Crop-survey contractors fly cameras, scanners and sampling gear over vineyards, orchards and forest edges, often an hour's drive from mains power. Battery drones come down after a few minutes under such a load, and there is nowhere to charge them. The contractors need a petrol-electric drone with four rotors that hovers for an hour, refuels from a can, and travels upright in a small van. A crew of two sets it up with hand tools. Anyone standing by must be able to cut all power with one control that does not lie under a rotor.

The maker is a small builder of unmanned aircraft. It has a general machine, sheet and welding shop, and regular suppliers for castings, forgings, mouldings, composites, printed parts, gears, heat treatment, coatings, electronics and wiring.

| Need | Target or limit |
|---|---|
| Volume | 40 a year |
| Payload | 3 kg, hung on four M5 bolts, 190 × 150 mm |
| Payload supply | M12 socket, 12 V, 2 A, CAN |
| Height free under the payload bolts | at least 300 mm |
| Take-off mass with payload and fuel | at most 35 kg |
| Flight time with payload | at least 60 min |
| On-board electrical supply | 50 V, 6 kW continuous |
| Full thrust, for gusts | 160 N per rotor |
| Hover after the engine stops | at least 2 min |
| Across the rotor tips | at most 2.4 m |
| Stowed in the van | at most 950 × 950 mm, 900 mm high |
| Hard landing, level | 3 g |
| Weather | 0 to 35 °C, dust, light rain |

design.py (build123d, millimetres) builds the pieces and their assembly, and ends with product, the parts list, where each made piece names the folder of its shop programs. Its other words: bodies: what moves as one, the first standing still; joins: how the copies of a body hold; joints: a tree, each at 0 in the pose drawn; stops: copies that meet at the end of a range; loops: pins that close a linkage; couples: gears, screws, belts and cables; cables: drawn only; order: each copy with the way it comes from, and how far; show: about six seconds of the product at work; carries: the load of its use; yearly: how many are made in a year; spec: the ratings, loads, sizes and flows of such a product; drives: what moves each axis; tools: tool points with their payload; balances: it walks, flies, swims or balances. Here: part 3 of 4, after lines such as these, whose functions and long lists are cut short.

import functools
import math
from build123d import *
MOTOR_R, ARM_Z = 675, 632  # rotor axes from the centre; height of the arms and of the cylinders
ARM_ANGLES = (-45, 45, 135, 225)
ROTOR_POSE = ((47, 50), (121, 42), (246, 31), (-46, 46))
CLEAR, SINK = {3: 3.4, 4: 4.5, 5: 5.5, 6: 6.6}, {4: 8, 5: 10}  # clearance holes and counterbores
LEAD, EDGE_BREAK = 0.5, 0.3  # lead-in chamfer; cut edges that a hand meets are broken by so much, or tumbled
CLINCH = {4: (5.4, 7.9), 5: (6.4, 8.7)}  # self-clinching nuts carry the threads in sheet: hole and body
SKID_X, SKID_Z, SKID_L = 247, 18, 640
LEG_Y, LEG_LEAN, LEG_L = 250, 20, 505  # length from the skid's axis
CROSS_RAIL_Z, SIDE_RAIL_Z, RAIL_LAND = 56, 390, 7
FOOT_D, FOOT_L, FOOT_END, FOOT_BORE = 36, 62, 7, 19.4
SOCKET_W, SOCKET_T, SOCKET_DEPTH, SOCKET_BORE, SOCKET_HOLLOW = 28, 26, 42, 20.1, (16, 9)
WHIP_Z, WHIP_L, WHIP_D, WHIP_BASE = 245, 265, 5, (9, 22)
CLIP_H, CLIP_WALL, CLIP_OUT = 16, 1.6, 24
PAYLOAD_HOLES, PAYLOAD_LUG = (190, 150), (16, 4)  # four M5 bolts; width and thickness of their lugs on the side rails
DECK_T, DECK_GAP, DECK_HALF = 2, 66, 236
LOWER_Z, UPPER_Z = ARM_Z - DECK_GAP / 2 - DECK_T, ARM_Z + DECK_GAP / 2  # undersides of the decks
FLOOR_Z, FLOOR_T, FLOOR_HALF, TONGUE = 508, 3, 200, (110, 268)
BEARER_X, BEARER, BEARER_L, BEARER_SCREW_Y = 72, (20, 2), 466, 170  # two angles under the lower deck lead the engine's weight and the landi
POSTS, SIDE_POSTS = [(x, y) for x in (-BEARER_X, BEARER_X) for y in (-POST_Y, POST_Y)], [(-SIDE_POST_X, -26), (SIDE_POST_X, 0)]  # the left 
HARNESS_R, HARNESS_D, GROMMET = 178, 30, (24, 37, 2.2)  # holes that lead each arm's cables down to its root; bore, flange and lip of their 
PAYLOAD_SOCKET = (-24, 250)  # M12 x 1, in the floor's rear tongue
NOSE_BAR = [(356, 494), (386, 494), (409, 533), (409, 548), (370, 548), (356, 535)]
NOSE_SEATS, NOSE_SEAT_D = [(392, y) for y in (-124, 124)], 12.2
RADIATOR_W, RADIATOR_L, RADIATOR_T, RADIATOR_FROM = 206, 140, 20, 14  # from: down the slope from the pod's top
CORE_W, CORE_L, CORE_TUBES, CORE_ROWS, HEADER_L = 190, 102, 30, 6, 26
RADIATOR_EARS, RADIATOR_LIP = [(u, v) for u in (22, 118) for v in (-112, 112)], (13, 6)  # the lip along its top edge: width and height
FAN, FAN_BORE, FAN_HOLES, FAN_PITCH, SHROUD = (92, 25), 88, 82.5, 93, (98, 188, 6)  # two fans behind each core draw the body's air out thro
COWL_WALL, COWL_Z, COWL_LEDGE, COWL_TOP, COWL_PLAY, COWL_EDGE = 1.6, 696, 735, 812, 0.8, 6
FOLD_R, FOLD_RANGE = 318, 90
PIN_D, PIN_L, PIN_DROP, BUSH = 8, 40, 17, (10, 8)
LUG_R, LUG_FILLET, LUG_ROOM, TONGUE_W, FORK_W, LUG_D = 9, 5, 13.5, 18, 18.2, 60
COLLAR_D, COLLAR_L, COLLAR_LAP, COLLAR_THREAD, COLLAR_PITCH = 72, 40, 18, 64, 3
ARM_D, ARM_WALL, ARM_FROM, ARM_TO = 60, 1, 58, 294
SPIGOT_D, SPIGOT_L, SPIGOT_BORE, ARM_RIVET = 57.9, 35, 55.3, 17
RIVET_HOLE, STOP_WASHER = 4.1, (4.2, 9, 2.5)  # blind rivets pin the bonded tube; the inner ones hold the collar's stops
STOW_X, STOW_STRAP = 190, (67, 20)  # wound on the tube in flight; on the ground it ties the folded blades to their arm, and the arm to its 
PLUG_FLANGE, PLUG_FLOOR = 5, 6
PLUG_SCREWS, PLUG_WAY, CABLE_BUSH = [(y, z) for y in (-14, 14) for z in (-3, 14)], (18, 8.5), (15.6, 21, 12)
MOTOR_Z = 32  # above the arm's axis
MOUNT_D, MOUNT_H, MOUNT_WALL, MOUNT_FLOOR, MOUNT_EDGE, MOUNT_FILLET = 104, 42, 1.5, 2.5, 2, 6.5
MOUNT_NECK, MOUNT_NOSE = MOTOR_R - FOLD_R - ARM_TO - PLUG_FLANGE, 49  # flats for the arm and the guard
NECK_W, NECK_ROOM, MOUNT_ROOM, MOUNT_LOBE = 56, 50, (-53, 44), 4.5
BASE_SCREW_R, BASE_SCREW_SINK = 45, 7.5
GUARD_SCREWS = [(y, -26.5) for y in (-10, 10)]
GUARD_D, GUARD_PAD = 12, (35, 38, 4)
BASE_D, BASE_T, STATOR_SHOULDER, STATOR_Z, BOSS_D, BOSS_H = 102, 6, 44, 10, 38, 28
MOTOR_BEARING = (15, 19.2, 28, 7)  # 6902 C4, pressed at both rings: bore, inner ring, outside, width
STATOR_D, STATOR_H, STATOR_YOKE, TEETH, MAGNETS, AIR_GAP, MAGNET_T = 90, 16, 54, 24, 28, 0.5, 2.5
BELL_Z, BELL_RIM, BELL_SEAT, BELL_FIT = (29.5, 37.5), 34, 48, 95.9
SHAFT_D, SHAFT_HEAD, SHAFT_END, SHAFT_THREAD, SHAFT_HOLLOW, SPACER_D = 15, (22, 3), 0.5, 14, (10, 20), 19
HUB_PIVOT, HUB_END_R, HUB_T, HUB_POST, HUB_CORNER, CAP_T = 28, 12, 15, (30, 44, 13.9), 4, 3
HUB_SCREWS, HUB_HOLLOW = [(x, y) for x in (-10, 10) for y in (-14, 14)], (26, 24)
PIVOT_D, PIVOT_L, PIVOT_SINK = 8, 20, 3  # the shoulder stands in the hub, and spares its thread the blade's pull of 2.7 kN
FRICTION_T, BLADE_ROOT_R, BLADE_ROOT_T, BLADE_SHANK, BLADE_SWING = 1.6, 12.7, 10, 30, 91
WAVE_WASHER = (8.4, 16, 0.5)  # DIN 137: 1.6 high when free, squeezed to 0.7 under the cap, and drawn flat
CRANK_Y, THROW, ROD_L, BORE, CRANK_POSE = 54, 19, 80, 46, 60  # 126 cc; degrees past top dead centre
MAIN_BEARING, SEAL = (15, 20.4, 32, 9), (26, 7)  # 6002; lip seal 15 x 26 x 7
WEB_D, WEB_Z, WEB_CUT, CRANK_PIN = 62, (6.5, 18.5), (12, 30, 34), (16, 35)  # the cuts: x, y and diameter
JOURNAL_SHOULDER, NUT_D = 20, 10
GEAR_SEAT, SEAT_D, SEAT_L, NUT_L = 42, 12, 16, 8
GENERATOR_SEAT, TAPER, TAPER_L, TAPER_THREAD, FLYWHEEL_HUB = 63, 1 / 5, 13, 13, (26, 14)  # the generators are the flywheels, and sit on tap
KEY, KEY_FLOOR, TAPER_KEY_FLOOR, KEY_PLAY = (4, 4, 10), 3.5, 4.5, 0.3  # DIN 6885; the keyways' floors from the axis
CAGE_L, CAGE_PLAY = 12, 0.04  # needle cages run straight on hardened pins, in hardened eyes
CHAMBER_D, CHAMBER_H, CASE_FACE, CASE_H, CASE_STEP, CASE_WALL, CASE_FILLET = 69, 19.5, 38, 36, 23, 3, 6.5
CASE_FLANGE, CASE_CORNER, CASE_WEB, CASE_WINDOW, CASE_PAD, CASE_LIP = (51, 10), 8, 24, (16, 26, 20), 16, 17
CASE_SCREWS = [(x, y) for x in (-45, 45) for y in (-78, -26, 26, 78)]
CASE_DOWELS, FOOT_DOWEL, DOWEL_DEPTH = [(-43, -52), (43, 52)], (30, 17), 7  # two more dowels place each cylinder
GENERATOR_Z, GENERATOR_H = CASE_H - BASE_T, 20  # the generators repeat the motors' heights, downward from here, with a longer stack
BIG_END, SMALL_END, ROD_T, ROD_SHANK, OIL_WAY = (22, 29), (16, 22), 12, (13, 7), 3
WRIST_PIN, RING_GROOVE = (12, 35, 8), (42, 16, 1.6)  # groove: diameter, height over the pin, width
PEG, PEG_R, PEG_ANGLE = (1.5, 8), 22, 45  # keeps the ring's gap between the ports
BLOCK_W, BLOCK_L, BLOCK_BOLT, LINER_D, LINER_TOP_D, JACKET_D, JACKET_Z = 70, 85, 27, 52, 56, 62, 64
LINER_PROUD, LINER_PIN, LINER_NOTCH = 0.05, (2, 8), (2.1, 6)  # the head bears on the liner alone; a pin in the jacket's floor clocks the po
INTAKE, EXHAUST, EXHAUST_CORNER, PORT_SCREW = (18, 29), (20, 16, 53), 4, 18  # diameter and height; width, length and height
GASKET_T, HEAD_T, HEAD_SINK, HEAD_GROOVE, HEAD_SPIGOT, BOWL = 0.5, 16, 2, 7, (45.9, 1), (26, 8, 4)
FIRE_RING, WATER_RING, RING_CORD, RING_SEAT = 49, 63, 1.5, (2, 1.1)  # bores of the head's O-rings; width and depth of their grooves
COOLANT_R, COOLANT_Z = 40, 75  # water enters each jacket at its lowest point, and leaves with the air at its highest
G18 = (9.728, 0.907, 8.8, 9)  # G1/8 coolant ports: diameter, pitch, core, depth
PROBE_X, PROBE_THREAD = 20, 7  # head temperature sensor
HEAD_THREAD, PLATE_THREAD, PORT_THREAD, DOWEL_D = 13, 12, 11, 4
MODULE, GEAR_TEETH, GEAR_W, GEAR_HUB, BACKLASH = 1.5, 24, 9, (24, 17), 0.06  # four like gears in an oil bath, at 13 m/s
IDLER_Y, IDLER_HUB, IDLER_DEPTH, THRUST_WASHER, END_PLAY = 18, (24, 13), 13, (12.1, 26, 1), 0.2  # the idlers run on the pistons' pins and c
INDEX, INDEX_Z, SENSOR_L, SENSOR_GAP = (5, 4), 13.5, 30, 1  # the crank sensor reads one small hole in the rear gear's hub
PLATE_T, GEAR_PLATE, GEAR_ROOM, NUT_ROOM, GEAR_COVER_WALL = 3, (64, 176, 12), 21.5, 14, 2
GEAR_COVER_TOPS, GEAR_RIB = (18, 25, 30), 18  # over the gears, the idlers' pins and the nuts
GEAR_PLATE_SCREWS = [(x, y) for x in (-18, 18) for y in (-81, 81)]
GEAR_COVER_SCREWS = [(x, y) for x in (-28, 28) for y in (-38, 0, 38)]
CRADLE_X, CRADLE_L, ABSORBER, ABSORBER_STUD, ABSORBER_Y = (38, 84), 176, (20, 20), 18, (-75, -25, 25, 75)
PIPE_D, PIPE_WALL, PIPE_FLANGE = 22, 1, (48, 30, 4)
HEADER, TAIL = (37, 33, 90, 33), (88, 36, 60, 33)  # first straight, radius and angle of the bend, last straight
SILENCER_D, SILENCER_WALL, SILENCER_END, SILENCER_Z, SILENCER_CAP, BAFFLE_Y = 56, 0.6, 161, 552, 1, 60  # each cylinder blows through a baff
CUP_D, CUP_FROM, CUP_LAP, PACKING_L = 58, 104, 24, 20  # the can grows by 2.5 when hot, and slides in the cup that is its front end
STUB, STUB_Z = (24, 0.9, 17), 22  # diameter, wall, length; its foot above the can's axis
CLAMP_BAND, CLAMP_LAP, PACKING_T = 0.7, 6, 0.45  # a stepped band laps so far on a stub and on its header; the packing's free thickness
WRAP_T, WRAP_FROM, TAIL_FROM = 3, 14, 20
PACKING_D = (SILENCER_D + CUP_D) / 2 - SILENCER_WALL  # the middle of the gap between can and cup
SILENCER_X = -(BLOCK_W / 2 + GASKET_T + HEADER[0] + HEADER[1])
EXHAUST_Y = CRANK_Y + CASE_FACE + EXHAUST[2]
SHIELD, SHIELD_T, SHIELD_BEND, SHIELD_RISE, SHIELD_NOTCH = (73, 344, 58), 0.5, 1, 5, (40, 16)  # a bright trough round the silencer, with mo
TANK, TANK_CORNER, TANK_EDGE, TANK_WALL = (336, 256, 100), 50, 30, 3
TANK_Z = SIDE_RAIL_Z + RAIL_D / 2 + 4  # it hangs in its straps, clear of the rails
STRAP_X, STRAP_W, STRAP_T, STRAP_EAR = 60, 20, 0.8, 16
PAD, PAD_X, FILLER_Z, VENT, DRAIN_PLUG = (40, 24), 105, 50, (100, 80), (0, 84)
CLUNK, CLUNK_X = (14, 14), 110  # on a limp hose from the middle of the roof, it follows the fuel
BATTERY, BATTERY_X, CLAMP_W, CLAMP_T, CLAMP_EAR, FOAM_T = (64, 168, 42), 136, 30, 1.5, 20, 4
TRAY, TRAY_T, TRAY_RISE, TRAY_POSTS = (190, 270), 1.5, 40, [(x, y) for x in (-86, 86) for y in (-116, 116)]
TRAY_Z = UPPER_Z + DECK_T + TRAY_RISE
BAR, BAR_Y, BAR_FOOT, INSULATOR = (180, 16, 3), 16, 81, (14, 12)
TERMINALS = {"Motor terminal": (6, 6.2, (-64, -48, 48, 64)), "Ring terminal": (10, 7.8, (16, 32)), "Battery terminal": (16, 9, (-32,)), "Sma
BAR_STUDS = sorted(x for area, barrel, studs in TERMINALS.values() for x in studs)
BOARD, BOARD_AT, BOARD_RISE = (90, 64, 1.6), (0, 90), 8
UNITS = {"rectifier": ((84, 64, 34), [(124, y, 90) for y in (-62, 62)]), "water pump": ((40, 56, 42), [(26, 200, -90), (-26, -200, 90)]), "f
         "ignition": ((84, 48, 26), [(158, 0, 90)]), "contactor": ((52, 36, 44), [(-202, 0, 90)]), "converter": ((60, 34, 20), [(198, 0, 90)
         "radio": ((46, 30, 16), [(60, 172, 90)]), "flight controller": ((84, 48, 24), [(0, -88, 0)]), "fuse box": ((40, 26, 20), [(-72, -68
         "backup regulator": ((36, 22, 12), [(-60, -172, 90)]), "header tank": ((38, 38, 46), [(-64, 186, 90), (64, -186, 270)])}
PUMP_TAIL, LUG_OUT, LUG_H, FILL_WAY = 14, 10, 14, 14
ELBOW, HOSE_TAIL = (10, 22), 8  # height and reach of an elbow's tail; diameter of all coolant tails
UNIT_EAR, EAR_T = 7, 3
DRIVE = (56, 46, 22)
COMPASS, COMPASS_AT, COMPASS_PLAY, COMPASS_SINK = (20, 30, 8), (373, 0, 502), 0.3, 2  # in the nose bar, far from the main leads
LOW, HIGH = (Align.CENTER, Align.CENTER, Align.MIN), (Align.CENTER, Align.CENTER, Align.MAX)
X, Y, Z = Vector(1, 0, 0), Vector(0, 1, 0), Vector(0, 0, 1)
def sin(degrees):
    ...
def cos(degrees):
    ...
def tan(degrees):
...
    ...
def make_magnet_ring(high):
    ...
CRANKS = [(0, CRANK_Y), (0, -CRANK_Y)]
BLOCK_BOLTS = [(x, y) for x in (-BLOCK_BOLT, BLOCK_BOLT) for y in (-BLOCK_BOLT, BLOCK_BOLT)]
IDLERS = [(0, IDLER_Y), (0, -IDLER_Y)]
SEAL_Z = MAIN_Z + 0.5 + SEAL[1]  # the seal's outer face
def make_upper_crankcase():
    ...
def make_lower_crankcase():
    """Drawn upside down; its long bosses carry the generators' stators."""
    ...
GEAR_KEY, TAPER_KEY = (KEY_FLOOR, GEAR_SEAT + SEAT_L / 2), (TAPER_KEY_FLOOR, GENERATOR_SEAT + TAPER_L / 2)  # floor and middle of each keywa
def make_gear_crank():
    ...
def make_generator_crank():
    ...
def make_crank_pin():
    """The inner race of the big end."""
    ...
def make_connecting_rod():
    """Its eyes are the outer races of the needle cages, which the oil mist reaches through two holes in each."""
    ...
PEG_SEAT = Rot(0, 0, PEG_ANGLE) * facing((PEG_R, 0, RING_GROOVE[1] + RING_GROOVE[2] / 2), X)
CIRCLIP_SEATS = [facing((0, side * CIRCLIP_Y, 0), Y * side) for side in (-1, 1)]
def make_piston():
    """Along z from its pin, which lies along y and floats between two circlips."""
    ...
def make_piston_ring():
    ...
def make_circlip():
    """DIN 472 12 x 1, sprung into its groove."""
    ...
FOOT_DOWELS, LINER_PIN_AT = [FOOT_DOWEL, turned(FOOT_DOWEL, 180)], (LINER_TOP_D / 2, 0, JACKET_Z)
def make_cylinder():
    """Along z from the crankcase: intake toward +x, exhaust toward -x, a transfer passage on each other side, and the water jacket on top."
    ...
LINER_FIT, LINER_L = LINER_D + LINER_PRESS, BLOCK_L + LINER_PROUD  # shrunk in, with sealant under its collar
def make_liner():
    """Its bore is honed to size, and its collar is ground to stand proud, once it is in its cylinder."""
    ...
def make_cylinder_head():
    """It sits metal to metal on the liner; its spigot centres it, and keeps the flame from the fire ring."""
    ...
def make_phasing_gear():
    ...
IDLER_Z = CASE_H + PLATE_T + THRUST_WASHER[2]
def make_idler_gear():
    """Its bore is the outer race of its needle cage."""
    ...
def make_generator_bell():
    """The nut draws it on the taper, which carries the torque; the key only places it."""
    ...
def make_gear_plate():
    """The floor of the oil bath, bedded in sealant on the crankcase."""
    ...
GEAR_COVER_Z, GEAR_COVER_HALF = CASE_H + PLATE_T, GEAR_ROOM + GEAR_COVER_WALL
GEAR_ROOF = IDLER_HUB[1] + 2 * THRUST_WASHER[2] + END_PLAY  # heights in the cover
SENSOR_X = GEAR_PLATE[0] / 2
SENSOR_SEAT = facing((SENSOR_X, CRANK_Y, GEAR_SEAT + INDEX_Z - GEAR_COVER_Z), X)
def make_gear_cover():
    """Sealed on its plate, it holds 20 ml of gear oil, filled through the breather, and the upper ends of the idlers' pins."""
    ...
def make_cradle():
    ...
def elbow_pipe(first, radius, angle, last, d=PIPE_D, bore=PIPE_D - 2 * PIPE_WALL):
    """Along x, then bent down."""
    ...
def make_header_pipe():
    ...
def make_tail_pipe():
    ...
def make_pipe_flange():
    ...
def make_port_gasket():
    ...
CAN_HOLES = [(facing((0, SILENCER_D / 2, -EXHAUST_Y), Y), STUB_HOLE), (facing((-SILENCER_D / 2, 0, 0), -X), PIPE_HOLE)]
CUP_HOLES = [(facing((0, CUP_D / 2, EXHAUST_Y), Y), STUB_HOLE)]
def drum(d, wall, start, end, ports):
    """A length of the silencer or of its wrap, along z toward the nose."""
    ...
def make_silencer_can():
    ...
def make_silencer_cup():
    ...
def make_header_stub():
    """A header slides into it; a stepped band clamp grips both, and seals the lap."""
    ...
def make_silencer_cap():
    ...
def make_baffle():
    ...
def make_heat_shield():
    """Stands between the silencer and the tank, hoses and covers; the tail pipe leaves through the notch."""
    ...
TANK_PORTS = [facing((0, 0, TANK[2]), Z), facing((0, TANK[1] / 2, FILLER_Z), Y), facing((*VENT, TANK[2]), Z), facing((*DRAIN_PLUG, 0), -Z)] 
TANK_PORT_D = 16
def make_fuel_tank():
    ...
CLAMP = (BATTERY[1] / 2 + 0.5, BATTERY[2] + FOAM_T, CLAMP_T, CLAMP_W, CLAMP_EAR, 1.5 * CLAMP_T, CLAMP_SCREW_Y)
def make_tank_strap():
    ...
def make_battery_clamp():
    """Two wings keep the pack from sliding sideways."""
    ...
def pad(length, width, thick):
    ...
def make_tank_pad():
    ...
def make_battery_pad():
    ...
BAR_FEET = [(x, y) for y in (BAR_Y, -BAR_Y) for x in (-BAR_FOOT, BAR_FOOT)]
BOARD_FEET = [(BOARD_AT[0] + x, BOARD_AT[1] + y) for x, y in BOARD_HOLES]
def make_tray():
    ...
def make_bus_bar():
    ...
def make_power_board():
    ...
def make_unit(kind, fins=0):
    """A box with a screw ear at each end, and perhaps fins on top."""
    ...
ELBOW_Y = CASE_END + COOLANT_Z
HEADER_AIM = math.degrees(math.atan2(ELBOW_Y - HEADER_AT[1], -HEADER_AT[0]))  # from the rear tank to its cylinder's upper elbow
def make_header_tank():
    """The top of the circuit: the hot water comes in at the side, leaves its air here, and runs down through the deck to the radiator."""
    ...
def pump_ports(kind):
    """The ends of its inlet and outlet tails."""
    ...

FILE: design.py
def make_pump(kind, tail):
    """A round motor along y on a foot; the inlet is on the axis of its head, the outlet at the side."""
    width, length, high = UNITS[kind][0]
    reach = width / 2 + UNIT_EAR
    with BuildPart() as pump:
        with BuildSketch():
            SlotCenterToCenter(2 * reach, 14)
            holes([(-reach, 0), (reach, 0)], CLEAR[4])
        extrude(amount=EAR_T)
        Box(width / 2, 14, high / 2, align=LOW)
        with Locations(facing((0, length / 2, high / 2), Y)):
            Cylinder(width / 2 - 2, length, align=HIGH)
            Cylinder(width / 2, 16, align=HIGH)
        with Locations(*[facing(port, way) for port, way in zip(pump_ports(kind), (Y, X))]):
            Cylinder(tail / 2, PUMP_TAIL + 4, align=HIGH)
    return pump.part


FAN_SEAT = 2 - RADIATOR_T - SHROUD[2]  # the back of the radiator's shroud
FAN_CENTRES = [(HEADER_L + CORE_L / 2, side * FAN_PITCH / 2) for side in (-1, 1)]
FAN_CORNERS = [(x, y) for x in (-FAN_HOLES / 2, FAN_HOLES / 2) for y in (-FAN_HOLES / 2, FAN_HOLES / 2)]
FAN_SCREWS = [(u + x, v + y) for u, v in FAN_CENTRES for x, y in FAN_CORNERS]


def make_radiator():
    """x down the slope from its top edge; the flanges lie on z = 0."""
    front = 2
    with BuildPart() as radiator:
        with Locations((RADIATOR_L / 2, 0, front)):
            Box(RADIATOR_L, RADIATOR_W, RADIATOR_T, align=HIGH)
        chamfer(radiator.edges().filter_by(Axis.Y), 3)
        with Locations((HEADER_L + CORE_L / 2, 0, front)):
            Box(CORE_L, CORE_W, RADIATOR_T, align=HIGH, mode=Mode.SUBTRACT)
        with BuildSketch(Plane.XY.offset(front - 2)):
            with Locations((HEADER_L + CORE_L / 2, 0)):
                Rectangle(CORE_L, CORE_W)
                with GridLocations(CORE_L / CORE_ROWS, CORE_W / CORE_TUBES, CORE_ROWS, CORE_TUBES):
                    Rectangle(CORE_L / CORE_ROWS - 1.5, CORE_W / CORE_TUBES - 3, mode=Mode.SUBTRACT)
        extrude(amount=4 - RADIATOR_T)
        with BuildSketch():
            with Locations(*[(RADIATOR_L / 2, side * (RADIATOR_W / 2 + 7)) for side in (-1, 1)]):
                RectangleRounded(RADIATOR_L, 20, 3)
            holes(RADIATOR_EARS, CLEAR[4])
        extrude(amount=front)
        for width, high in ((RADIATOR_LIP[0] + 4, front), (front, RADIATOR_LIP[1])):
            with Locations((-RADIATOR_LIP[0], 0, 0)):
                Box(width, RADIATOR_W, high, align=(Align.MIN, Align.CENTER, Align.MIN))
        with BuildSketch(Plane.XY.offset(FAN_SEAT)):
            with Locations((HEADER_L + CORE_L / 2, 0)):
                Rectangle(*SHROUD[:2])
            holes(FAN_CENTRES, FAN_BORE)
        extrude(amount=1)
        with BuildSketch(Plane.XY.offset(FAN_SEAT)):
            with Locations((HEADER_L + CORE_L / 2, 0)):
                Rectangle(*SHROUD[:2])
                Rectangle(SHROUD[0] - 2, SHROUD[1] - 2, mode=Mode.SUBTRACT)
            with Locations(*FAN_SCREWS):
                Circle(3.5)
        extrude(amount=SHROUD[2] + 2)
        drill([facing(place, -Z) for place in on(FAN_SCREWS, FAN_SEAT)], 3, SHROUD[2] + 1)
        with Locations(*[facing(tail + TAIL_WAY * TAIL_L, TAIL_WAY) for tail in RADIATOR_TAILS]):
            Cylinder(HOSE_TAIL / 2, TAIL_L + 3, align=HIGH)
    return radiator.part


def make_fan():
    """It blows toward +z, out of its face on z = 0."""
    size, deep = FAN
    with BuildPart() as fan:
        with BuildSketch():
            RectangleRounded(size, size, 5)
            holes([(0, 0)], FAN_BORE)
            holes(FAN_CORNERS, CLEAR[3])
        extrude(amount=-deep)
        Cylinder(20, deep - 1, align=HIGH)
        with PolarLocations(0, 2, 45, 180):
            Box(size, 4, 2, align=HIGH)
        with Locations(*[Rot(0, 0, 360 * k / 7) * Pos(30, 0, -deep / 2 - 1) * Rot(40, 0, 0) for k in range(7)]):
            Box(25, 22, 1.5)
    return fan.part


def stepped(*steps, bore=0):
    """A round part from (diameter, z from, z to) steps."""
    with BuildPart() as part:
        for d, start, end in steps:
            with Locations((0, 0, start)):
                Cylinder(d / 2, end - start, align=LOW)
        if bore:
            Cylinder(bore / 2, 400, mode=Mode.SUBTRACT)
    return part.part


def make_gnss_antenna():
    with BuildPart() as antenna:
        revolve(outline([(0, -9), (6, -9), (6, 0), (9, 0), (9, 4), (16, 7), (17, 14), (13, 24), (4, 38), (0, 39)]), Axis.Z)
    return antenna.part


def make_throttle():
    """Throttle body with injector and servo, along z from its flange."""
    with BuildPart() as throttle:
        with BuildSketch():
            SlotOverall(*PIPE_FLANGE[:2], rotation=90)
            holes([(0, -PORT_SCREW), (0, PORT_SCREW)], CLEAR[5])
        extrude(amount=PIPE_FLANGE[2])
        Cylinder(12, 42, align=LOW)
        with Locations((-20, 0, 20)):
            Box(22, 20, 22)
        with Locations(facing((8, 0, 24), X)):
            Cylinder(5, 16, align=LOW)
        Cylinder(INTAKE[0] / 2, 42, align=LOW, mode=Mode.SUBTRACT)
    return throttle.part


def make_air_filter():
    with BuildPart() as air:
        revolve(outline([(12, 0), (15, 0), (15, 8), (22, 10), (18, 34), (0, 34), (0, 31), (12, 31)]), Axis.Z)
    return air.part


def make_spark_plug():
    """With its screened cap."""
    with BuildPart() as plug:
        add(stepped((10, -9, 0), (3, -11, 0), (13, 0, 36)))
        with BuildSketch():
            RegularPolygon(7, 6, major_radius=False)
        extrude(amount=9)
    return plug.part


def make_coolant_elbow():
    with BuildPart() as elbow:
        add(stepped((G18[0], -7, 0)))
        Box(12, 12, 16, align=LOW)
        with Locations(facing((0, 0, ELBOW[0]), X)):
            Cylinder(HOSE_TAIL / 2, ELBOW[1], align=LOW)
            Cylinder(2.5, ELBOW[1], align=LOW, mode=Mode.SUBTRACT)
        drill([(0, 0, 13)], 5.5, 20)
    return elbow.part


def make_absorber():
    return stepped((ABSORBER[0], 0, ABSORBER[1]), (6, -ABSORBER_STUD, ABSORBER[1] + ABSORBER_STUD))


def make_head_sensor():
    with BuildPart() as sensor:
        add(stepped((4, -6, 0), (4, 0, 9)))
        add(make_hexagon(7, 4, 3))
    return sensor.part


def make_set_screw():
    """M4 x 4; its nylon tip ends on z = 0."""
    with BuildPart() as screw:
        add(stepped((2, 0, 1), (4, 1, 4)))
        socket(2, 4, 1.5)
    return screw.part

def make_clinch_nut(d):
    """Its body stands on the sheet, at z = 0."""
    return stepped((CLINCH[d][0], -0.9, 0), (CLINCH[d][1], 0, 2), bore=d)


def make_battery():
    with BuildPart() as battery:
        Box(*BATTERY, align=LOW)
        fillet(battery.edges(), 3)
    return battery.part


def make_drive():
    with BuildPart() as drive:
        with BuildSketch():
            RectangleRounded(*DRIVE[:2], 10)
        extrude(amount=DRIVE[2])
        chamfer(drive.edges().group_by(Axis.Z)[-1], 1.5)
    return drive.part


def make_ring_terminal(barrel):
    """Its barrel stands upright."""
    with BuildPart() as terminal:
        with BuildSketch():
            Circle(5)
            Rectangle(min(6, barrel - 1), LUG_OUT, align=(Align.CENTER, Align.MIN))
            Circle(2.65, mode=Mode.SUBTRACT)
        extrude(amount=1)
        with Locations((0, LUG_OUT, 0)):
            Cylinder(barrel / 2, LUG_H, align=LOW)
    return terminal.part


def make_seal():
    r, h, w = SHAFT_D / 2, (SEAL[0] - SHAFT_D) / 2, SEAL[1]
    with BuildPart() as seal:
        revolve(outline([(r + h - 0.4, 0), (r + h, 0.7), (r + h, w), (r + h - 1.4, w), (r + h - 1.4, 2), (r + 2.2, 2), (r + 2.6, w - 0.5), (r + 1.6, w - 0.5), (r, 5), (r + 1.4, 2), (r + 1.5, 0)]), Axis.Z)
    return seal.part


def make_key():
    with BuildPart() as key:
        with BuildSketch():
            SlotOverall(KEY[2], KEY[0])
        extrude(amount=KEY[1])
        chamfer(key.faces().sort_by(Axis.Z)[0].edges() + key.faces().sort_by(Axis.Z)[-1].edges(), 0.2)
    return key.part


def make_dowel(d, length):
    """ISO 2338."""
    with BuildPart() as dowel:
        Cylinder(d / 2, length, align=LOW)
        chamfer(dowel.edges().filter_by(GeomType.CIRCLE), d / 10)
    return dowel.part


def make_pin(d, length):
    """ISO 8734, with its lead on z = 0."""
    lead = d / 5
    with BuildPart() as pin:
        with Locations((0, 0, lead)):
            Cylinder(d / 2, length - lead, align=LOW)
        fillet(pin.edges().sort_by(Axis.Z)[-1], 0.08 * d)
        Cone(d / 2 - lead * tan(15), d / 2, lead, align=LOW)
    return pin.part


def make_race_pin(d, length, bore):
    """Hardened, and ground to h5 for a needle cage."""
    with BuildPart() as pin:
        Cylinder(d / 2, length, align=LOW)
        chamfer(pin.edges().filter_by(GeomType.CIRCLE), LEAD)
        drill([(0, 0, length)], bore, length)
    return pin.part


def make_needle_cage(bore, outside):
    """Needles and cage as one ring."""
    return stepped((outside - CAGE_PLAY, -CAGE_L / 2, CAGE_L / 2), bore=bore + CAGE_PLAY / 2)


def make_o_ring(bore):
    with BuildPart() as ring:
        Torus((bore + RING_CORD) / 2, RING_CORD / 2)
    return ring.part


def make_rivet(grip):
    """A blind rivet 4, as set, with the rest of its mandrel."""
    with BuildPart() as rivet:
        revolve(outline([(0, 1.7), (1.2, 1.7), (2.7, 1.4), (4.2, 0.6), (4.2, 0), (2, 0), (2, -grip), (2.9, -grip - 0.8), (2.9, -grip - 2), (2.1, -grip - 4), (1.8, -grip - 5.6), (0, -grip - 5.6)]), Axis.Z)
    return rivet.part


def make_pipe_clamp():
    """Its step lies on the end of the stub, at z = 0."""
    wide, narrow = STUB[0] / 2, PIPE_D / 2
    with BuildPart() as clamp:
        revolve(outline([(wide, -CLAMP_LAP), (wide + CLAMP_BAND, -CLAMP_LAP), (wide + CLAMP_BAND, CLAMP_BAND), (narrow + CLAMP_BAND, CLAMP_BAND), (narrow + CLAMP_BAND, CLAMP_LAP),
                         (narrow, CLAMP_LAP), (narrow, 0), (wide, 0)]), Axis.Z)
        with Locations((-wide - CLAMP_BAND / 2, 0, -CLAMP_LAP)):
            Box(8, 18, 9, align=(Align.MAX, Align.CENTER, Align.MIN))  # lugs and bolt
    return clamp.part


def make_standoff(d, length, flats, depth):
    with BuildPart() as standoff:
        Cylinder(0.59 * flats, length, align=LOW)
        chamfer(standoff.edges().filter_by(GeomType.CIRCLE), 0.08 * flats)
        with BuildSketch():
            RegularPolygon(flats / 2, 6, major_radius=False, rotation=30)
        extrude(amount=length, mode=Mode.INTERSECT)
        drill([(0, 0, depth), (0, 0, length)], d, depth)
    return standoff.part


def make_grommet():
    """The panel lies under z = 0."""
    bore, outside, lip = GROMMET
    with BuildPart() as grommet:
        with Locations((0, 0, lip / 2), (0, 0, -DECK_T - lip / 2)):
            Cylinder(outside / 2, lip)
        fillet(grommet.edges(), 0.4 * lip)
        Cylinder(HARNESS_D / 2, DECK_T, align=HIGH)
        drill([(0, 0, lip)], bore, DECK_T + 2 * lip)
        fillet(grommet.edges().filter_by(GeomType.CIRCLE).filter_by(lambda e: abs(e.radius - bore / 2) < 0.01), 0.2 * lip)
    return grommet.part


def make_cable_bush():
    bore, flange, length = CABLE_BUSH
    return stepped((flange, -1.5, 0), (PLUG_WAY[0] - 0.1, 0, length), bore=bore)


def make_pipe_wrap(first, radius, angle, last):
    return elbow_pipe(first - WRAP_FROM, radius, angle, last, PIPE_D + 2 * WRAP_T, PIPE_D)


PICKUP_TAIL, PICKUP_DROP, VENT_TAIL = Vector(10, 0, 25), 14, Vector(0, 16, 4.5)


def make_tank_fitting(*steps, tail=None):
    """A spin-weld fitting with its flange on z = 0, and perhaps a level hose tail that ends at a point."""
    with BuildPart() as fitting:
        add(stepped((TANK_PORT_D, -TANK_WALL, 0), (22, 0, 2), *steps))
        if tail:
            with Locations(facing(tail, tail - Z * tail.Z)):
                Cylinder(2.2, math.hypot(tail.X, tail.Y), align=HIGH)
    return fitting.part


def make_ring(bore, outside, width):
    return stepped((outside, 0, width), bore=bore)


def make_bearing(sizes):
    """Inner and outer ring."""
    bore, inner, outside, width = sizes
    return make_ring(bore, inner, width), make_ring(inner + 0.5, outside, width)


def socket(flats, top, depth):
    with BuildSketch(Plane.XY.offset(top)) as hexagon:
        RegularPolygon(flats / 2, 6, major_radius=False)
    extrude(hexagon.sketch, -depth, mode=Mode.SUBTRACT)


def make_cap_screw(d, length):
    """ISO 4762."""
    head, flats = {3: (5.5, 2.5), 4: (7, 3), 5: (8.5, 4), 6: (10, 5)}[d]
    with BuildPart() as screw:
        add(stepped((head, 0, d), (d, -length, 0)))
        socket(flats, d, 0.55 * d)
    return screw.part


def make_button_screw(d, length):
    """ISO 7380."""
    head, flats, high = {3: (5.7, 2, 1.65), 4: (7.6, 2.5, 2.2), 5: (9.5, 3, 2.75), 6: (10.5, 4, 3.3)}[d]
    with BuildPart() as screw:
        revolve(outline([(0, -length), (d / 2, -length), (d / 2, 0), (head / 2, 0), (head / 2, 0.15 * high), (0.42 * head, 0.55 * high), (0.22 * head, high), (0, high)]), Axis.Z)
        socket(flats, high, 0.6 * high)
    return screw.part


def make_tapping_screw():
    """4.2 x 13."""
    with BuildPart() as screw:
        revolve(outline([(0, -13), (0.4, -13), (2.1, -9.6), (2.1, 0), (4, 0), (4, 2), (2.6, 3.5), (0, 3.5)]), Axis.Z)
    return screw.part


def make_shoulder_screw():
    """ISO 7379; the shoulder stands on z = 0."""
    with BuildPart() as screw:
        add(stepped((13, PIVOT_L, PIVOT_L + 5.5), (PIVOT_D, 0, PIVOT_L), (4.6, -2.6, 0), (6, -11, -2.6)))
        socket(4, PIVOT_L + 5.5, 3.3)
    return screw.part


def make_hexagon(flats, high, d, depth=0):
    """A nut, or an insulator that is tapped so deep from both ends."""
    with BuildPart() as part:
        with BuildSketch():
            RegularPolygon(flats / 2, 6, major_radius=False)
        extrude(amount=high)
        drill([facing((0, 0, 0), -Z), facing((0, 0, high), Z)], d, depth or high)
    return part.part


def make_lock_nut(d):
    """ISO 7040."""
    flats, body, high = {4: (7, 3.2, 5), 5: (8, 4.7, 6.2), 6: (10, 5.2, 7)}[d]
    with BuildPart() as nut:
        add(make_hexagon(flats, body, d))
        add(make_ring(d, 0.9 * flats, high))
    return nut.part


# ================================================================ places
HERE = [Location()]
FLIP = Rot(180, 0, 0)
ALONG_X = Rot(0, 90, 0)  # a piece's z along x


def up(points, z):
    """Places at height z for screws that go in from above."""
    return [Pos(x, y, z) for x, y in points]


def down(points, z):
    return [Pos(x, y, z) * FLIP for x, y in points]


def within(frames, *places):
    return [frame * place for frame in frames for place in places]


def copies(piece, places):
    return [place * piece for place in places]


def units(kind, z):
    return [Pos(x, y, z) * Rot(0, 0, heading) for x, y, heading in UNITS[kind][1]]


FLOOR_TOP, LOWER_TOP, UPPER_TOP, TRAY_TOP = FLOOR_Z + FLOOR_T, LOWER_Z + DECK_T, UPPER_Z + DECK_T, TRAY_Z + TRAY_T
BEARER_Z = LOWER_Z - BEARER[1]
CORNERS = [(side, y) for side in (1, -1) for y in (-LEG_Y, LEG_Y)]
LEGS = [Pos(side * SKID_X, y, SKID_Z) * Rot(0, -side * LEG_LEAN, 0) for side, y in CORNERS]
SOCKETS = [Pos(side * leg_x(FLOOR_Z), y, FLOOR_Z) * Rot(0, 0, 90 - 90 * side) for side, y in CORNERS]
LEG_BOLTS = [((place * Pos(SOCKET_BOLT)).position, Y * (y / LEG_Y)) for place, (side, y) in zip(SOCKETS, CORNERS)]
CLIP_AT = LEGS[1] * Pos(0, 0, (WHIP_Z - SKID_Z) / cos(LEG_LEAN))
WHIP_AT = CLIP_AT * facing((0, -CLIP_OUT / 2, 0), -Y)
PANELS, PODS = [Rot(0, 0, a) for a in (0, 180)], [Rot(0, 0, a) for a in (-90, 90)]
RADIATORS = within(PODS, RADIATOR_AT)
LUGS = [Pos(side * PAYLOAD_HOLES[0] / 2, y, SIDE_RAIL_Z - PAYLOAD_LUG[1] / 2) * Rot(0, 0, 90 - 90 * side) for side in (1, -1) for y in (-PAYLOAD_HOLES[1] / 2, PAYLOAD_HOLES[1] / 2)]

ARMS = [Rot(0, 0, a) * Pos(FOLD_R, 0, ARM_Z) for a in ARM_ANGLES]
MOTORS = within(ARMS, Pos(MOTOR_R - FOLD_R, 0, MOTOR_Z))
ROTORS = [Pos(motor.position) * Rot(0, 0, heading) for motor, (heading, fold) in zip(MOTORS, ROTOR_POSE)]
HUB_FACE = BELL_Z[1] + HUB_T
BLADE_Z = HUB_FACE + FRICTION_T + BLADE_ROOT_T / 2
CAP_Z = HUB_FACE + HUB_POST[2]
BLADES = [[rotor * Pos(HUB_PIVOT, 0, BLADE_Z) * Rot(0, 0, fold), rotor * Pos(-HUB_PIVOT, 0, BLADE_Z) * Rot(0, 0, 180 - fold)] for rotor, (heading, fold) in zip(ROTORS, ROTOR_POSE)]
BEARING_SEATS = (Pos(0, 0, 0), Pos(0, 0, BOSS_H - MOTOR_BEARING[3]))
STOP_SEATS, PLUG_RIVETS = (within(ARMS, *rivet_seats(x, ARM_D / 2)) for x in (ARM_FROM + ARM_RIVET, ARM_TO - ARM_RIVET))
RIVET_GRIP = (ARM_D - SPIGOT_BORE) / 2 + 0.1
COLLARS = within(ARMS, Pos(-COLLAR_LAP, 0, 0) * ALONG_X)

ENGINE = Pos(0, 0, ARM_Z)
SHAFTS = [ENGINE * Pos(x, y, 0) for x, y in CRANKS]
CRANK_PLACES = [shaft * Rot(0, 0, side * (90 - CRANK_POSE)) for shaft, side in zip(SHAFTS, (1, -1))]
PIN_REACH = THROW * cos(CRANK_POSE) + math.sqrt(ROD_L ** 2 - (THROW * sin(CRANK_POSE)) ** 2)  # piston pin from its crank's axis
ROD_LEAN = math.degrees(math.asin(THROW * sin(CRANK_POSE) / ROD_L))
RODS = [Pos((crank * Pos(THROW, 0, 0)).position) * Rot(0, 0, side * (90 + ROD_LEAN)) for crank, side in zip(CRANK_PLACES, (1, -1))]
BORES = [shaft * Rot(-90 * side, 0, 0) for shaft, side in zip(SHAFTS, (1, -1))]  # z along each cylinder
PISTONS, BLOCKS = within(BORES, Pos(0, 0, PIN_REACH)), within(BORES, Pos(0, 0, CASE_FACE))
HEADS = within(BLOCKS, Pos(0, 0, LINER_L))
OUTLETS = [ENGINE * Rot(0, 0, a) * Pos(0, ELBOW_Y, COOLANT_R) * Rot(0, 0, HEADER_AIM + 180) for a in (0, 180)]
WATER_INLETS = [ENGINE * Rot(0, 0, a) * Pos(0, ELBOW_Y, -COOLANT_R) * Rot(0, 0, -90) * FLIP for a in (0, 180)]
INTAKES = within(BLOCKS, Pos(BLOCK_W / 2 + GASKET_T, 0, INTAKE[1]) * ALONG_X)
EXHAUSTS = within(BLOCKS, Pos(-BLOCK_W / 2 - GASKET_T, 0, EXHAUST[2]) * Rot(0, -90, 0))
PORT_SCREWS = up([(0, -PORT_SCREW), (0, PORT_SCREW)], PIPE_FLANGE[2])
GENERATORS = within(CRANK_PLACES, FLIP * Pos(0, 0, GENERATOR_Z))
MAIN_SEATS = (Pos(0, 0, CHAMBER_H), FLIP * Pos(0, 0, CHAMBER_H))
IDLER_AXES, GEAR_COVER = [ENGINE * Pos(x, y, 0) for x, y in IDLERS], ENGINE * Pos(0, 0, GEAR_COVER_Z)
SENSOR_AT = GEAR_COVER * SENSOR_SEAT * Pos(0, 0, GEAR_HUB[0] / 2 + SENSOR_GAP - SENSOR_X) * FLIP  # at its tip
SILENCER = Pos(SILENCER_X, 0, SILENCER_Z) * Rot(90, 0, 0)  # z toward the nose
HEADER_PIPES, TAIL_PIPE = [Pos(place.position) * Rot(0, 0, 180) for place in EXHAUSTS], Pos(SILENCER_X - TAIL_FROM, 0, SILENCER_Z) * Rot(0, 0, 180)
STUBS = [Pos(SILENCER_X, y, SILENCER_Z + STUB_Z) for y in (EXHAUST_Y, -EXHAUST_Y)]
SHIELD_Z = FLOOR_TOP + SHIELD_RISE
CRADLE_Z = ARM_Z - CASE_FLANGE[1] - PLATE_T
BAR_Z = TRAY_TOP + INSULATOR[1]
BAR_TOP = BAR_Z + BAR[2]
BOARD_Z = TRAY_TOP + BOARD_RISE
STUDS = [(x, y) for y in (BAR_Y, -BAR_Y) for x in BAR_STUDS]
TANK_AT = Pos(0, 0, TANK_Z)
CLUNK_AT = TANK_AT * Pos(CLUNK_X, 0, TANK_WALL)


def terminals(name):
    return copies(make_ring_terminal(TERMINALS[name][1]), [Pos(x, y, BAR_TOP) * Rot(0, 0, 180 * (y < 0)) for y in (BAR_Y, -BAR_Y) for x in TERMINALS[name][2]])


if __name__ == "__main__":
    motor_bearing, main_bearing = make_bearing(MOTOR_BEARING), make_bearing(MAIN_BEARING)
    tapping_screw = make_tapping_screw()
    assembly = Compound(children=[
        *copies(make_lower_deck(), [Pos(0, 0, LOWER_Z)]),  # Lower deck
        *copies(make_upper_deck(), [Pos(0, 0, UPPER_Z)]),  # Upper deck
        *copies(make_floor(), [Pos(0, 0, FLOOR_Z)]),  # Floor
        *copies(make_grommet(), up(LOWER_WAYS, LOWER_TOP) + up(UPPER_WAYS, UPPER_TOP)),  # Grommet
        *copies(make_clinch_nut(4), down(LOWER_EARS, LOWER_Z) + down(UPPER_NUTS, UPPER_Z) + down(TRAY_EARS, TRAY_Z)),  # Clinch nut
        *copies(make_clinch_nut(4), down(FLOOR_EARS + SHIELD_FEET, FLOOR_Z) + up(STRAP_SCREWS, FLOOR_TOP)),  # Clinch nut
        *copies(make_bearer(), [Rot(0, 0, a) * Pos(BEARER_X - BEARER[0] / 2, 0, LOWER_Z) * Rot(-90, 0, 0) for a in (180, 0)]),  # Bearer
        *copies(make_button_screw(5, 12), up(BEARER_SCREWS, LOWER_TOP)),  # Bearer screw
        *copies(make_lock_nut(5), down(BEARER_SCREWS, BEARER_Z)),  # Bearer nut
        *copies(make_post(), up(POSTS, FLOOR_TOP)),  # Post
        *copies(make_side_post(), up(SIDE_POSTS, FLOOR_TOP)),  # Side post
        *copies(make_button_screw(5, 12), up(POSTS + SIDE_POSTS, LOWER_TOP) + down(POSTS + SIDE_POSTS, FLOOR_Z)),  # Post screw
        *copies(make_arm_root(), ARMS),  # Arm root
        *copies(make_button_screw(5, 12), up(ROOT_SCREWS, UPPER_TOP) + down(ROOT_SCREWS, LOWER_Z)),  # Root screw

        *copies(make_skid(), [Pos(side * SKID_X, 0, SKID_Z) * Rot(90, 0, 0) for side in (1, -1)]),  # Skid
        *copies(make_leg(), LEGS),  # Leg
        *copies(make_side_rail(), [Pos(side * leg_x(SIDE_RAIL_Z), 0, SIDE_RAIL_Z) * Rot(0, -90 - side * LEG_LEAN, 0) * Rot(90, 0, 0) for side in (1, -1)]),  # Side rail
        *copies(make_cross_rail(), [Pos(0, y, CROSS_RAIL_Z) * Rot(0, -90, 0) for y in (-LEG_Y, LEG_Y)]),  # Cross rail
        *copies(make_payload_lug(), LUGS),  # Payload lug
        *copies(make_foot(), [facing((side * SKID_X, y / LEG_Y * (SKID_L / 2 + FOOT_END), SKID_Z), Y * y) for side, y in CORNERS]),  # Foot
        *copies(make_leg_socket(), SOCKETS),  # Leg socket
        *copies(make_ring(5.3, 15, 1.2), [facing(p + way * SOCKET_T / 2, way) for p, way in LEG_BOLTS]),  # Leg washer
        *copies(make_button_screw(5, 35), [facing(p + way * (SOCKET_T / 2 + 1.2), way) for p, way in LEG_BOLTS]),  # Leg bolt
        *copies(make_lock_nut(5), [facing(p - way * SOCKET_T / 2, -way) for p, way in LEG_BOLTS]),  # Leg nut
        *copies(make_button_screw(5, 12), up(SOCKET_HOLES, FLOOR_TOP)),  # Socket screw
        *copies(make_antenna_clip(), [CLIP_AT]),  # Antenna clip
        *copies(make_whip(), [WHIP_AT]),  # Whip antenna

        *copies(make_side_panel(), PANELS[:1]),  # Side panel
        *copies(make_exhaust_panel(), PANELS[1:]),  # Exhaust panel
        *copies(make_end_panel(), PODS),  # End panel
        *copies(make_radiator_pod(), PODS),  # Radiator pod
        *copies(make_nose_bar(), PODS[:1]),  # Nose bar
        *copies(make_tail_bar(), PODS[1:]),  # Tail bar
        *copies(tapping_screw, up(TAB_HOLES[0], UPPER_TOP) + down(TAB_HOLES[1], FLOOR_Z)),  # Panel screw
        *copies(make_radiator(), RADIATORS),  # Radiator
        *copies(tapping_screw, within(RADIATORS, *up(RADIATOR_EARS, 2))),  # Radiator screw
        *copies(make_fan(), within(RADIATORS, *up(FAN_CENTRES, FAN_SEAT))),  # Fan
        *copies(make_button_screw(3, 30), within(RADIATORS, *down(FAN_SCREWS, FAN_SEAT - FAN[1]))),  # Fan screw
        *copies(make_gnss_antenna(), within(PODS[:1], *up(NOSE_SEATS, NOSE_BAR[3][1]))),  # Satellite antenna
        *copies(pad(*COMPASS), within(PODS[:1], Pos(COMPASS_AT))),  # Compass
        *copies(stepped((12, -24, 0), (16, 0, 5), (22, 5, 14)), within(PODS[1:], STOP_SEAT)),  # Stop button
        *copies(stepped((5, -6, 0), bore=4), COWL_SEATS),  # Cowl insert
        *copies(make_cowl(), HERE),  # Cowl
        *copies(make_button_screw(4, 8), within(COWL_SEATS, Pos(0, 0, COWL_WALL))),  # Cowl screw

        *copies(make_arm_knuckle(), ARMS),  # Arm knuckle
        *copies(make_ring(PIN_D, *BUSH), within(ARMS, *[facing((0, side * TONGUE_W / 2, -PIN_DROP), -Y * side) for side in (-1, 1)])),  # Hinge bush
        *copies(make_pin(PIN_D, PIN_L), within(ARMS, facing((0, -PIN_L / 2, -PIN_DROP), Y))),  # Hinge pin
        *copies(make_lock_collar(), COLLARS),  # Lock collar
        *copies(make_set_screw(), within(COLLARS, COLLAR_SEAT * Pos(0, 0, (COLLAR_THREAD - COLLAR_D) / 2))),  # Collar screw
        *copies(make_arm_tube(), within(ARMS, Pos(ARM_FROM, 0, 0) * ALONG_X)),  # Arm tube
        *copies(make_arm_plug(), within(ARMS, Pos(ARM_TO, 0, 0))),  # Arm plug
        *copies(make_ring(*STOP_WASHER), STOP_SEATS),  # Stop washer
        *copies(make_rivet(RIVET_GRIP + STOP_WASHER[2]), within(STOP_SEATS, Pos(0, 0, STOP_WASHER[2]))),  # Stop rivet
        *copies(make_rivet(RIVET_GRIP), PLUG_RIVETS),  # Plug rivet
        *copies(make_ring(ARM_D, *STOW_STRAP), within(ARMS, Pos(STOW_X, 0, 0) * ALONG_X)),  # Stow strap
        *copies(make_cap_screw(5, 12), within(MOTORS, *[facing((MOUNT_ROOM[0], y, z - MOTOR_Z), X) for y, z in PLUG_SCREWS])),  # Plug screw
        *copies(make_cable_bush(), within(ARMS, Pos(ARM_TO + PLUG_FLANGE - PLUG_FLOOR, 0, PLUG_WAY[1]) * ALONG_X)),  # Cable bush
        *copies(make_motor_mount(), MOTORS),  # Motor mount
        *copies(make_drive(), within(MOTORS, Pos(2, 0, MOUNT_FLOOR - MOUNT_H))),  # Motor drive
        *copies(make_guard(), MOTORS),  # Guard
        *copies(make_button_screw(4, 10), within(MOTORS, *[facing((MOUNT_NOSE + GUARD_PAD[2], y, z), X) for y, z in GUARD_SCREWS])),  # Guard screw
        *copies(stepped((36, 0, 5), (16, 5, 12)), within(MOTORS, Pos(0, 0, -MOUNT_H) * FLIP)),  # Position lamp
        *copies(make_lamp_lens(), within(MOTORS, Pos(0, 0, -MOUNT_H))),  # Lamp lens
        *copies(make_button_screw(3, 6), within(MOTORS, *down(LENS_SCREWS, -MOUNT_H - PLATE_T))),  # Lens screw
        *copies(make_motor_base(), MOTORS),  # Motor base
        *copies(make_cap_screw(4, 40), within(MOTORS, *down(BASE_SCREWS, BASE_SCREW_SINK - MOUNT_H))),  # Base screw
        *copies(make_stator(STATOR_H), MOTORS),  # Motor stator
        *copies(motor_bearing[1], within(MOTORS, *BEARING_SEATS)),  # Motor bearing outer
        *copies(motor_bearing[0], within(ROTORS, *BEARING_SEATS)),  # Motor bearing inner
        *copies(make_bearing_spacer(), within(ROTORS, Pos(0, 0, MOTOR_BEARING[3]))),  # Bearing spacer
        *copies(make_motor_shaft(), ROTORS),  # Motor shaft
        *copies(make_motor_bell(), ROTORS),  # Motor bell
        *copies(make_magnet_ring(STATOR_H), ROTORS),  # Motor magnet ring
        *copies(make_ring(6.4, 18, 1.6), within(ROTORS, FLIP)),  # Shaft washer
        *copies(make_button_screw(6, 12), within(ROTORS, FLIP * Pos(0, 0, 1.6))),  # Shaft screw
        *copies(make_blade_hub(), within(ROTORS, Pos(0, 0, BELL_Z[1]))),  # Blade hub
        *copies(make_hub_cap(), within(ROTORS, Pos(0, 0, CAP_Z))),  # Hub cap
        *copies(make_cap_screw(4, 40), within(ROTORS, *up(HUB_SCREWS, CAP_Z + CAP_T))),  # Hub screw
        *copies(make_shoulder_screw(), within(ROTORS, *up(HUB_PIVOTS, HUB_FACE - PIVOT_SINK))),  # Blade bolt
        *copies(make_ring(8.4, 16, FRICTION_T), within(ROTORS, *up(HUB_PIVOTS, HUB_FACE), *up(HUB_PIVOTS, BLADE_Z + BLADE_ROOT_T / 2))),  # Friction washer
        *copies(make_ring(*WAVE_WASHER), within(ROTORS, *up(HUB_PIVOTS, BLADE_Z + BLADE_ROOT_T / 2 + FRICTION_T))),  # Wave washer
        *copies(make_blade_cw(), BLADES[0] + BLADES[2]),  # Blade CW
        *copies(make_blade_ccw(), BLADES[1] + BLADES[3]),  # Blade CCW

        *copies(make_upper_crankcase(), [ENGINE]),  # Upper crankcase
        *copies(make_lower_crankcase(), [ENGINE * Rot(0, 180, 0)]),  # Lower crankcase
        *copies(make_dowel(4, 16), up(CASE_DOWELS, ARM_Z - 8)),  # Case dowel
        *copies(make_cradle(), [Pos(0, 0, CRADLE_Z) * Rot(0, 0, a) for a in (180, 0)]),  # Cradle
        *copies(make_cap_screw(5, 20), down(CASE_SCREWS, CRADLE_Z)),  # Case screw
        *copies(make_absorber(), up(ABSORBERS, LOWER_TOP)),  # Absorber
        *copies(make_lock_nut(6), up(ABSORBERS, CRADLE_Z + PLATE_T) + down(ABSORBERS, BEARER_Z)),  # Absorber nut
        *copies(main_bearing[1], within(SHAFTS, *MAIN_SEATS)),  # Main bearing outer
        *copies(main_bearing[0], within(SHAFTS, *MAIN_SEATS)),  # Main bearing inner
        *copies(make_seal(), within(SHAFTS, Pos(0, 0, SEAL_Z) * FLIP, Pos(0, 0, -SEAL_Z))),  # Crank seal
        *copies(make_gear_crank(), CRANK_PLACES),  # Gear crank
        *copies(make_generator_crank(), within(CRANK_PLACES, FLIP)),  # Generator crank
        *copies(make_crank_pin(), within(CRANK_PLACES, Pos(THROW, 0, -CRANK_PIN[1] / 2))),  # Crank pin
        *copies(make_key(), within(CRANK_PLACES, *[Pos(r, 0, side * z) * ALONG_X for side, (r, z) in ((1, GEAR_KEY), (-1, TAPER_KEY))])),  # Key

        *copies(make_phasing_gear(), within(CRANK_PLACES, Pos(0, 0, GEAR_SEAT))),  # Phasing gear
        *copies(make_hexagon(16, 5, NUT_D), within(CRANK_PLACES, Pos(0, 0, GEAR_SEAT + GEAR_HUB[1]))),  # Crank nut
        *copies(make_race_pin(*WRIST_PIN), within(IDLER_AXES, Pos(0, 0, CASE_H - IDLER_DEPTH))),  # Idler pin
        *copies(make_ring(*THRUST_WASHER), [axis * Pos(0, 0, z) for z in (GEAR_COVER_Z, GEAR_COVER_Z + GEAR_ROOF - THRUST_WASHER[2]) for axis in IDLER_AXES]),  # Thrust washer
        *copies(make_needle_cage(WRIST_PIN[0], SMALL_END[0]), within(IDLER_AXES, Pos(0, 0, IDLER_Z + CAGE_L / 2))),  # Idler needles
        *copies(make_idler_gear(), within(IDLER_AXES, Pos(0, 0, IDLER_Z))),  # Idler gear
        *copies(make_generator_bell(), within(CRANK_PLACES, FLIP * Pos(0, 0, GENERATOR_SEAT))),  # Generator bell
        *copies(make_magnet_ring(GENERATOR_H), GENERATORS),  # Generator magnet ring
        *copies(make_stator(GENERATOR_H), within(SHAFTS, FLIP * Pos(0, 0, GENERATOR_Z))),  # Generator stator
        *copies(make_ring(10.5, 20, 2), within(CRANK_PLACES, FLIP * Pos(0, 0, GENERATOR_SEAT + FLYWHEEL_HUB[1]))),  # Flywheel washer
        *copies(make_hexagon(16, 8.4, NUT_D), within(CRANK_PLACES, FLIP * Pos(0, 0, GENERATOR_SEAT + FLYWHEEL_HUB[1] + 2))),  # Flywheel nut
        *copies(make_connecting_rod(), RODS),  # Connecting rod
        *copies(make_needle_cage(CRANK_PIN[0], BIG_END[0]), within(CRANK_PLACES, Pos(THROW, 0, 0))),  # Big end needles
        *copies(make_needle_cage(WRIST_PIN[0], SMALL_END[0]), within(RODS, Pos(ROD_L, 0, 0))),  # Small end needles
        *copies(make_piston(), PISTONS),  # Piston
        *copies(make_race_pin(*WRIST_PIN), within(PISTONS, Rot(90, 0, 0) * Pos(0, 0, -WRIST_PIN[1] / 2))),  # Piston pin
        *copies(make_piston_ring(), within(PISTONS, Pos(0, 0, RING_GROOVE[1]) * Rot(0, 0, PEG_ANGLE))),  # Piston ring
        *copies(stepped((PEG[0], -PEG[1], 0), bore=0.9), within(PISTONS, PEG_SEAT)),  # Ring peg
        *copies(make_circlip(), within(PISTONS, *CIRCLIP_SEATS)),  # Pin circlip
        *copies(make_cylinder(), BLOCKS),  # Cylinder
        *copies(make_liner(), BLOCKS),  # Liner
        *copies(make_dowel(DOWEL_D, 12), within(BLOCKS, *up(FOOT_DOWELS, -DOWEL_DEPTH))),  # Cylinder dowel
        *copies(make_dowel(*LINER_PIN), within(BLOCKS, Pos(LINER_PIN_AT) * Pos(0, 0, -LINER_PIN[1] / 2))),  # Liner pin
        *copies(make_o_ring(FIRE_RING), within(HEADS, Pos(0, 0, RING_SEAT[1] / 2))),  # Fire ring
        *copies(make_o_ring(WATER_RING), within(HEADS, Pos(0, 0, RING_SEAT[1] / 2))),  # Water ring
        *copies(make_cylinder_head(), HEADS),  # Cylinder head
        *copies(make_cap_screw(5, 110), within(HEADS, *up(BLOCK_BOLTS, HEAD_T - HEAD_SINK))),  # Head bolt
        *copies(make_spark_plug(), within(HEADS, Pos(0, 0, HEAD_T))),  # Spark plug
        *copies(make_coolant_elbow(), OUTLETS + WATER_INLETS),  # Coolant elbow
        *copies(make_head_sensor(), within(HEADS, Pos(PROBE_X, 0, HEAD_T))),  # Head sensor
        *copies(make_port_gasket(), within(INTAKES + EXHAUSTS, Pos(0, 0, -GASKET_T))),  # Port gasket
        *copies(make_throttle(), INTAKES),  # Throttle body
        *copies(make_air_filter(), within(INTAKES, Pos(0, 0, 34))),  # Air filter
        *copies(make_cap_screw(5, 14), within(INTAKES + EXHAUSTS, *PORT_SCREWS)),  # Port screw
        *copies(make_gear_plate(), [ENGINE * Pos(0, 0, CASE_H)]),  # Gear plate
        *copies(make_gear_cover(), [GEAR_COVER]),  # Gear cover
        *copies(make_button_screw(4, 16), within([GEAR_COVER], *up(GEAR_PLATE_SCREWS, PLATE_T))),  # Gear plate screw
        *copies(make_button_screw(3, 6), within([GEAR_COVER], *up(GEAR_COVER_SCREWS, PLATE_T))),  # Gear cover screw
        *copies(stepped((8, -7, 0), (12, 0, 5)), [GEAR_COVER * Pos(0, 0, GEAR_COVER_TOPS[1])]),  # Breather
        *copies(stepped((8, -SENSOR_L, 0)), [SENSOR_AT]),  # Crank sensor
        *copies(make_hexagon(13, 4, 8), [GEAR_COVER * SENSOR_SEAT]),  # Sensor nut

        *copies(make_pipe_flange(), EXHAUSTS),  # Pipe flange
        *copies(make_header_pipe(), HEADER_PIPES),  # Header pipe
        *copies(make_pipe_wrap(*HEADER[:3], 2), within(HEADER_PIPES, Pos(WRAP_FROM, 0, 0))),  # Header wrap
        *copies(make_header_stub(), STUBS),  # Header stub
        *copies(make_pipe_clamp(), within(STUBS, Pos(0, 0, STUB[2]))),  # Pipe clamp
        *copies(make_silencer_can(), [SILENCER]),  # Silencer can
        *copies(make_silencer_cup(), [SILENCER]),  # Silencer cup
        *copies(make_ring(PACKING_D - PACKING_T, PACKING_D + PACKING_T, PACKING_L), [SILENCER * Pos(0, 0, CUP_FROM + (CUP_LAP - PACKING_L) / 2)]),  # Packing
        *copies(make_baffle(), within([SILENCER], Pos(0, 0, BAFFLE_Y), Pos(0, 0, -BAFFLE_Y))),  # Baffle
        *copies(make_silencer_cap(), within([SILENCER], Pos(0, 0, -SILENCER_END - SILENCER_CAP), Pos(0, 0, SILENCER_END))),  # Silencer cap
        *copies(drum(SILENCER_D + 2 * WRAP_T, WRAP_T, -SILENCER_END, CUP_FROM - 4, CAN_HOLES), [SILENCER]),  # Exhaust wrap
        *copies(drum(CUP_D + 2 * WRAP_T, WRAP_T, CUP_FROM, SILENCER_END, CUP_HOLES), [SILENCER]),  # Cup wrap
        *copies(make_tail_pipe(), [TAIL_PIPE]),  # Tail pipe
        *copies(make_pipe_wrap(*TAIL[:3], TAIL[3] - 8), [TAIL_PIPE * Pos(WRAP_FROM, 0, 0)]),  # Tail wrap
        *copies(make_ring(4.2, 8, SHIELD_RISE), up(SHIELD_FEET, FLOOR_TOP)),  # Shield spacer
        *copies(make_heat_shield(), [Pos(SILENCER_X, 0, SHIELD_Z)]),  # Heat shield
        *copies(make_button_screw(4, 12), up(SHIELD_FEET, SHIELD_Z + SHIELD_T)),  # Shield screw

        *copies(make_fuel_tank(), [TANK_AT]),  # Fuel tank
        *copies(make_tank_fitting((9, 2, PICKUP_TAIL.Z + 4), (4.4, -PICKUP_DROP, 0), tail=PICKUP_TAIL), [TANK_AT * TANK_PORTS[0]]),  # Fuel pickup
        *copies(stepped((CLUNK[0], 0, CLUNK[1])), [CLUNK_AT]),  # Fuel clunk
        *copies(stepped((TANK_PORT_D, -8, 0), (26, 0, 4), (20, 4, 22)), [TANK_AT * TANK_PORTS[1]]),  # Filler valve
        *copies(make_tank_fitting((12, -16, 7), tail=VENT_TAIL), [TANK_AT * TANK_PORTS[2]]),  # Vent valve
        *copies(make_tank_fitting((12, 2, 8)), [TANK_AT * TANK_PORTS[3]]),  # Drain plug
        *copies(make_tank_pad(), down([(-PAD_X, 0), (PAD_X, 0)], FLOOR_Z)),  # Tank pad
        *copies(make_tank_strap(), [Pos(x, 0, FLOOR_Z) * Rot(0, 180, 0) for x in (-STRAP_X, STRAP_X)]),  # Tank strap
        *copies(make_button_screw(4, 6), down(STRAP_SCREWS, FLOOR_Z - STRAP_T)),  # Strap screw
        *copies(stepped((12, -12, 0), (16, 0, 3), (12, 3, 14)), down([PAYLOAD_SOCKET], FLOOR_Z)),  # Payload socket
        *copies(make_unit("rectifier", fins=7), units("rectifier", FLOOR_TOP)),  # Rectifier
        *copies(make_pump("water pump", HOSE_TAIL), units("water pump", FLOOR_TOP)),  # Water pump
        *copies(make_pump("fuel pump", 4.4), units("fuel pump", FLOOR_TOP)),  # Fuel pump
        *copies(make_unit("ignition"), units("ignition", LOWER_TOP)),  # Engine controller
        *copies(make_unit("contactor"), units("contactor", UPPER_TOP)),  # Contactor
        *copies(make_unit("converter", fins=4), units("converter", UPPER_TOP)),  # Converter
        *copies(make_unit("radio"), units("radio", UPPER_TOP)),  # Radio
        *copies(make_unit("flight controller"), units("flight controller", TRAY_TOP)),  # Flight controller
        *copies(make_unit("fuse box"), units("fuse box", TRAY_TOP)),  # Fuse box
        *copies(make_unit("backup regulator"), units("backup regulator", UPPER_TOP)),  # Backup regulator
        *copies(make_header_tank(), units("header tank", UPPER_TOP)),  # Header tank
        *copies(make_button_screw(4, 8), up(FLOOR_EARS, FLOOR_TOP + EAR_T) + up(LOWER_EARS, LOWER_TOP + EAR_T)),  # Unit screw
        *copies(make_button_screw(4, 8), up(UPPER_EARS, UPPER_TOP + EAR_T) + up(TRAY_EARS, TRAY_TOP + EAR_T)),  # Unit screw
        *copies(make_battery(), up([(-BATTERY_X, 0), (BATTERY_X, 0)], UPPER_TOP)),  # Battery
        *copies(make_battery_pad(), down([(-BATTERY_X, 0), (BATTERY_X, 0)], UPPER_TOP + CLAMP[1])),  # Battery pad
        *copies(make_battery_clamp(), up([(-BATTERY_X, 0), (BATTERY_X, 0)], UPPER_TOP)),  # Battery clamp
        *copies(make_button_screw(4, 6), up(CLAMP_SCREWS, UPPER_TOP + CLAMP_T)),  # Clamp screw
        *copies(make_standoff(4, TRAY_RISE, 7, 10), up(TRAY_POSTS, UPPER_TOP)),  # Tray standoff
        *copies(make_button_screw(4, 10), down(TRAY_POSTS, UPPER_Z) + up(TRAY_POSTS, TRAY_TOP)),  # Tray screw
        *copies(make_tray(), [Pos(0, 0, TRAY_Z)]),  # Tray
        *copies(make_hexagon(*INSULATOR, 4, 5), up(BAR_FEET, TRAY_TOP)),  # Insulator
        *copies(make_button_screw(4, 6), down(BAR_FEET, TRAY_Z)),  # Insulator screw
        *copies(make_ring(4.3, 9, 0.8), up(BAR_FEET, BAR_TOP)),  # Bar washer
        *copies(make_button_screw(4, 8), up(BAR_FEET, BAR_TOP + 0.8)),  # Bar screw
        *copies(make_bus_bar(), up([(0, BAR_Y), (0, -BAR_Y)], BAR_Z)),  # Bus bar
        *copies(make_clinch_nut(5), down(STUDS, BAR_Z)),  # Bar nut
        *terminals("Motor terminal"),  # Motor terminal
        *terminals("Ring terminal"),  # Ring terminal
        *terminals("Battery terminal"),  # Battery terminal
        *terminals("Small terminal"),  # Small terminal
        *copies(make_button_screw(5, 8), up(STUDS, BAR_TOP + 1)),  # Terminal screw
        *copies(make_standoff(3, BOARD_RISE, 5.5, BOARD_RISE / 2), up(BOARD_FEET, TRAY_TOP)),  # Board standoff
        *copies(make_power_board(), up([BOARD_AT], BOARD_Z)),  # Power board
        *copies(make_button_screw(3, 5), down(BOARD_FEET, TRAY_Z) + up(BOARD_FEET, BOARD_Z + BOARD[2])),  # Board screw
    ])


# ================================================================ product
def names(piece, first=1, last=None):
    return [f"{piece}-{n}" for n in range(first, (last or first) + 1)]


def share(k, *pieces):
    """The copies that belong to arm or crank k; a piece is a name, or (name, copies in each)."""
    return [name for piece, count in [p if isinstance(p, tuple) else (p, 1) for p in pieces] for name in names(piece, k * count + 1, (k + 1) * count)]


def one(k, piece):
    return f"{piece}-{k + 1}"


def xyz(v):
    return [round(c, 4) for c in Vector(v)]
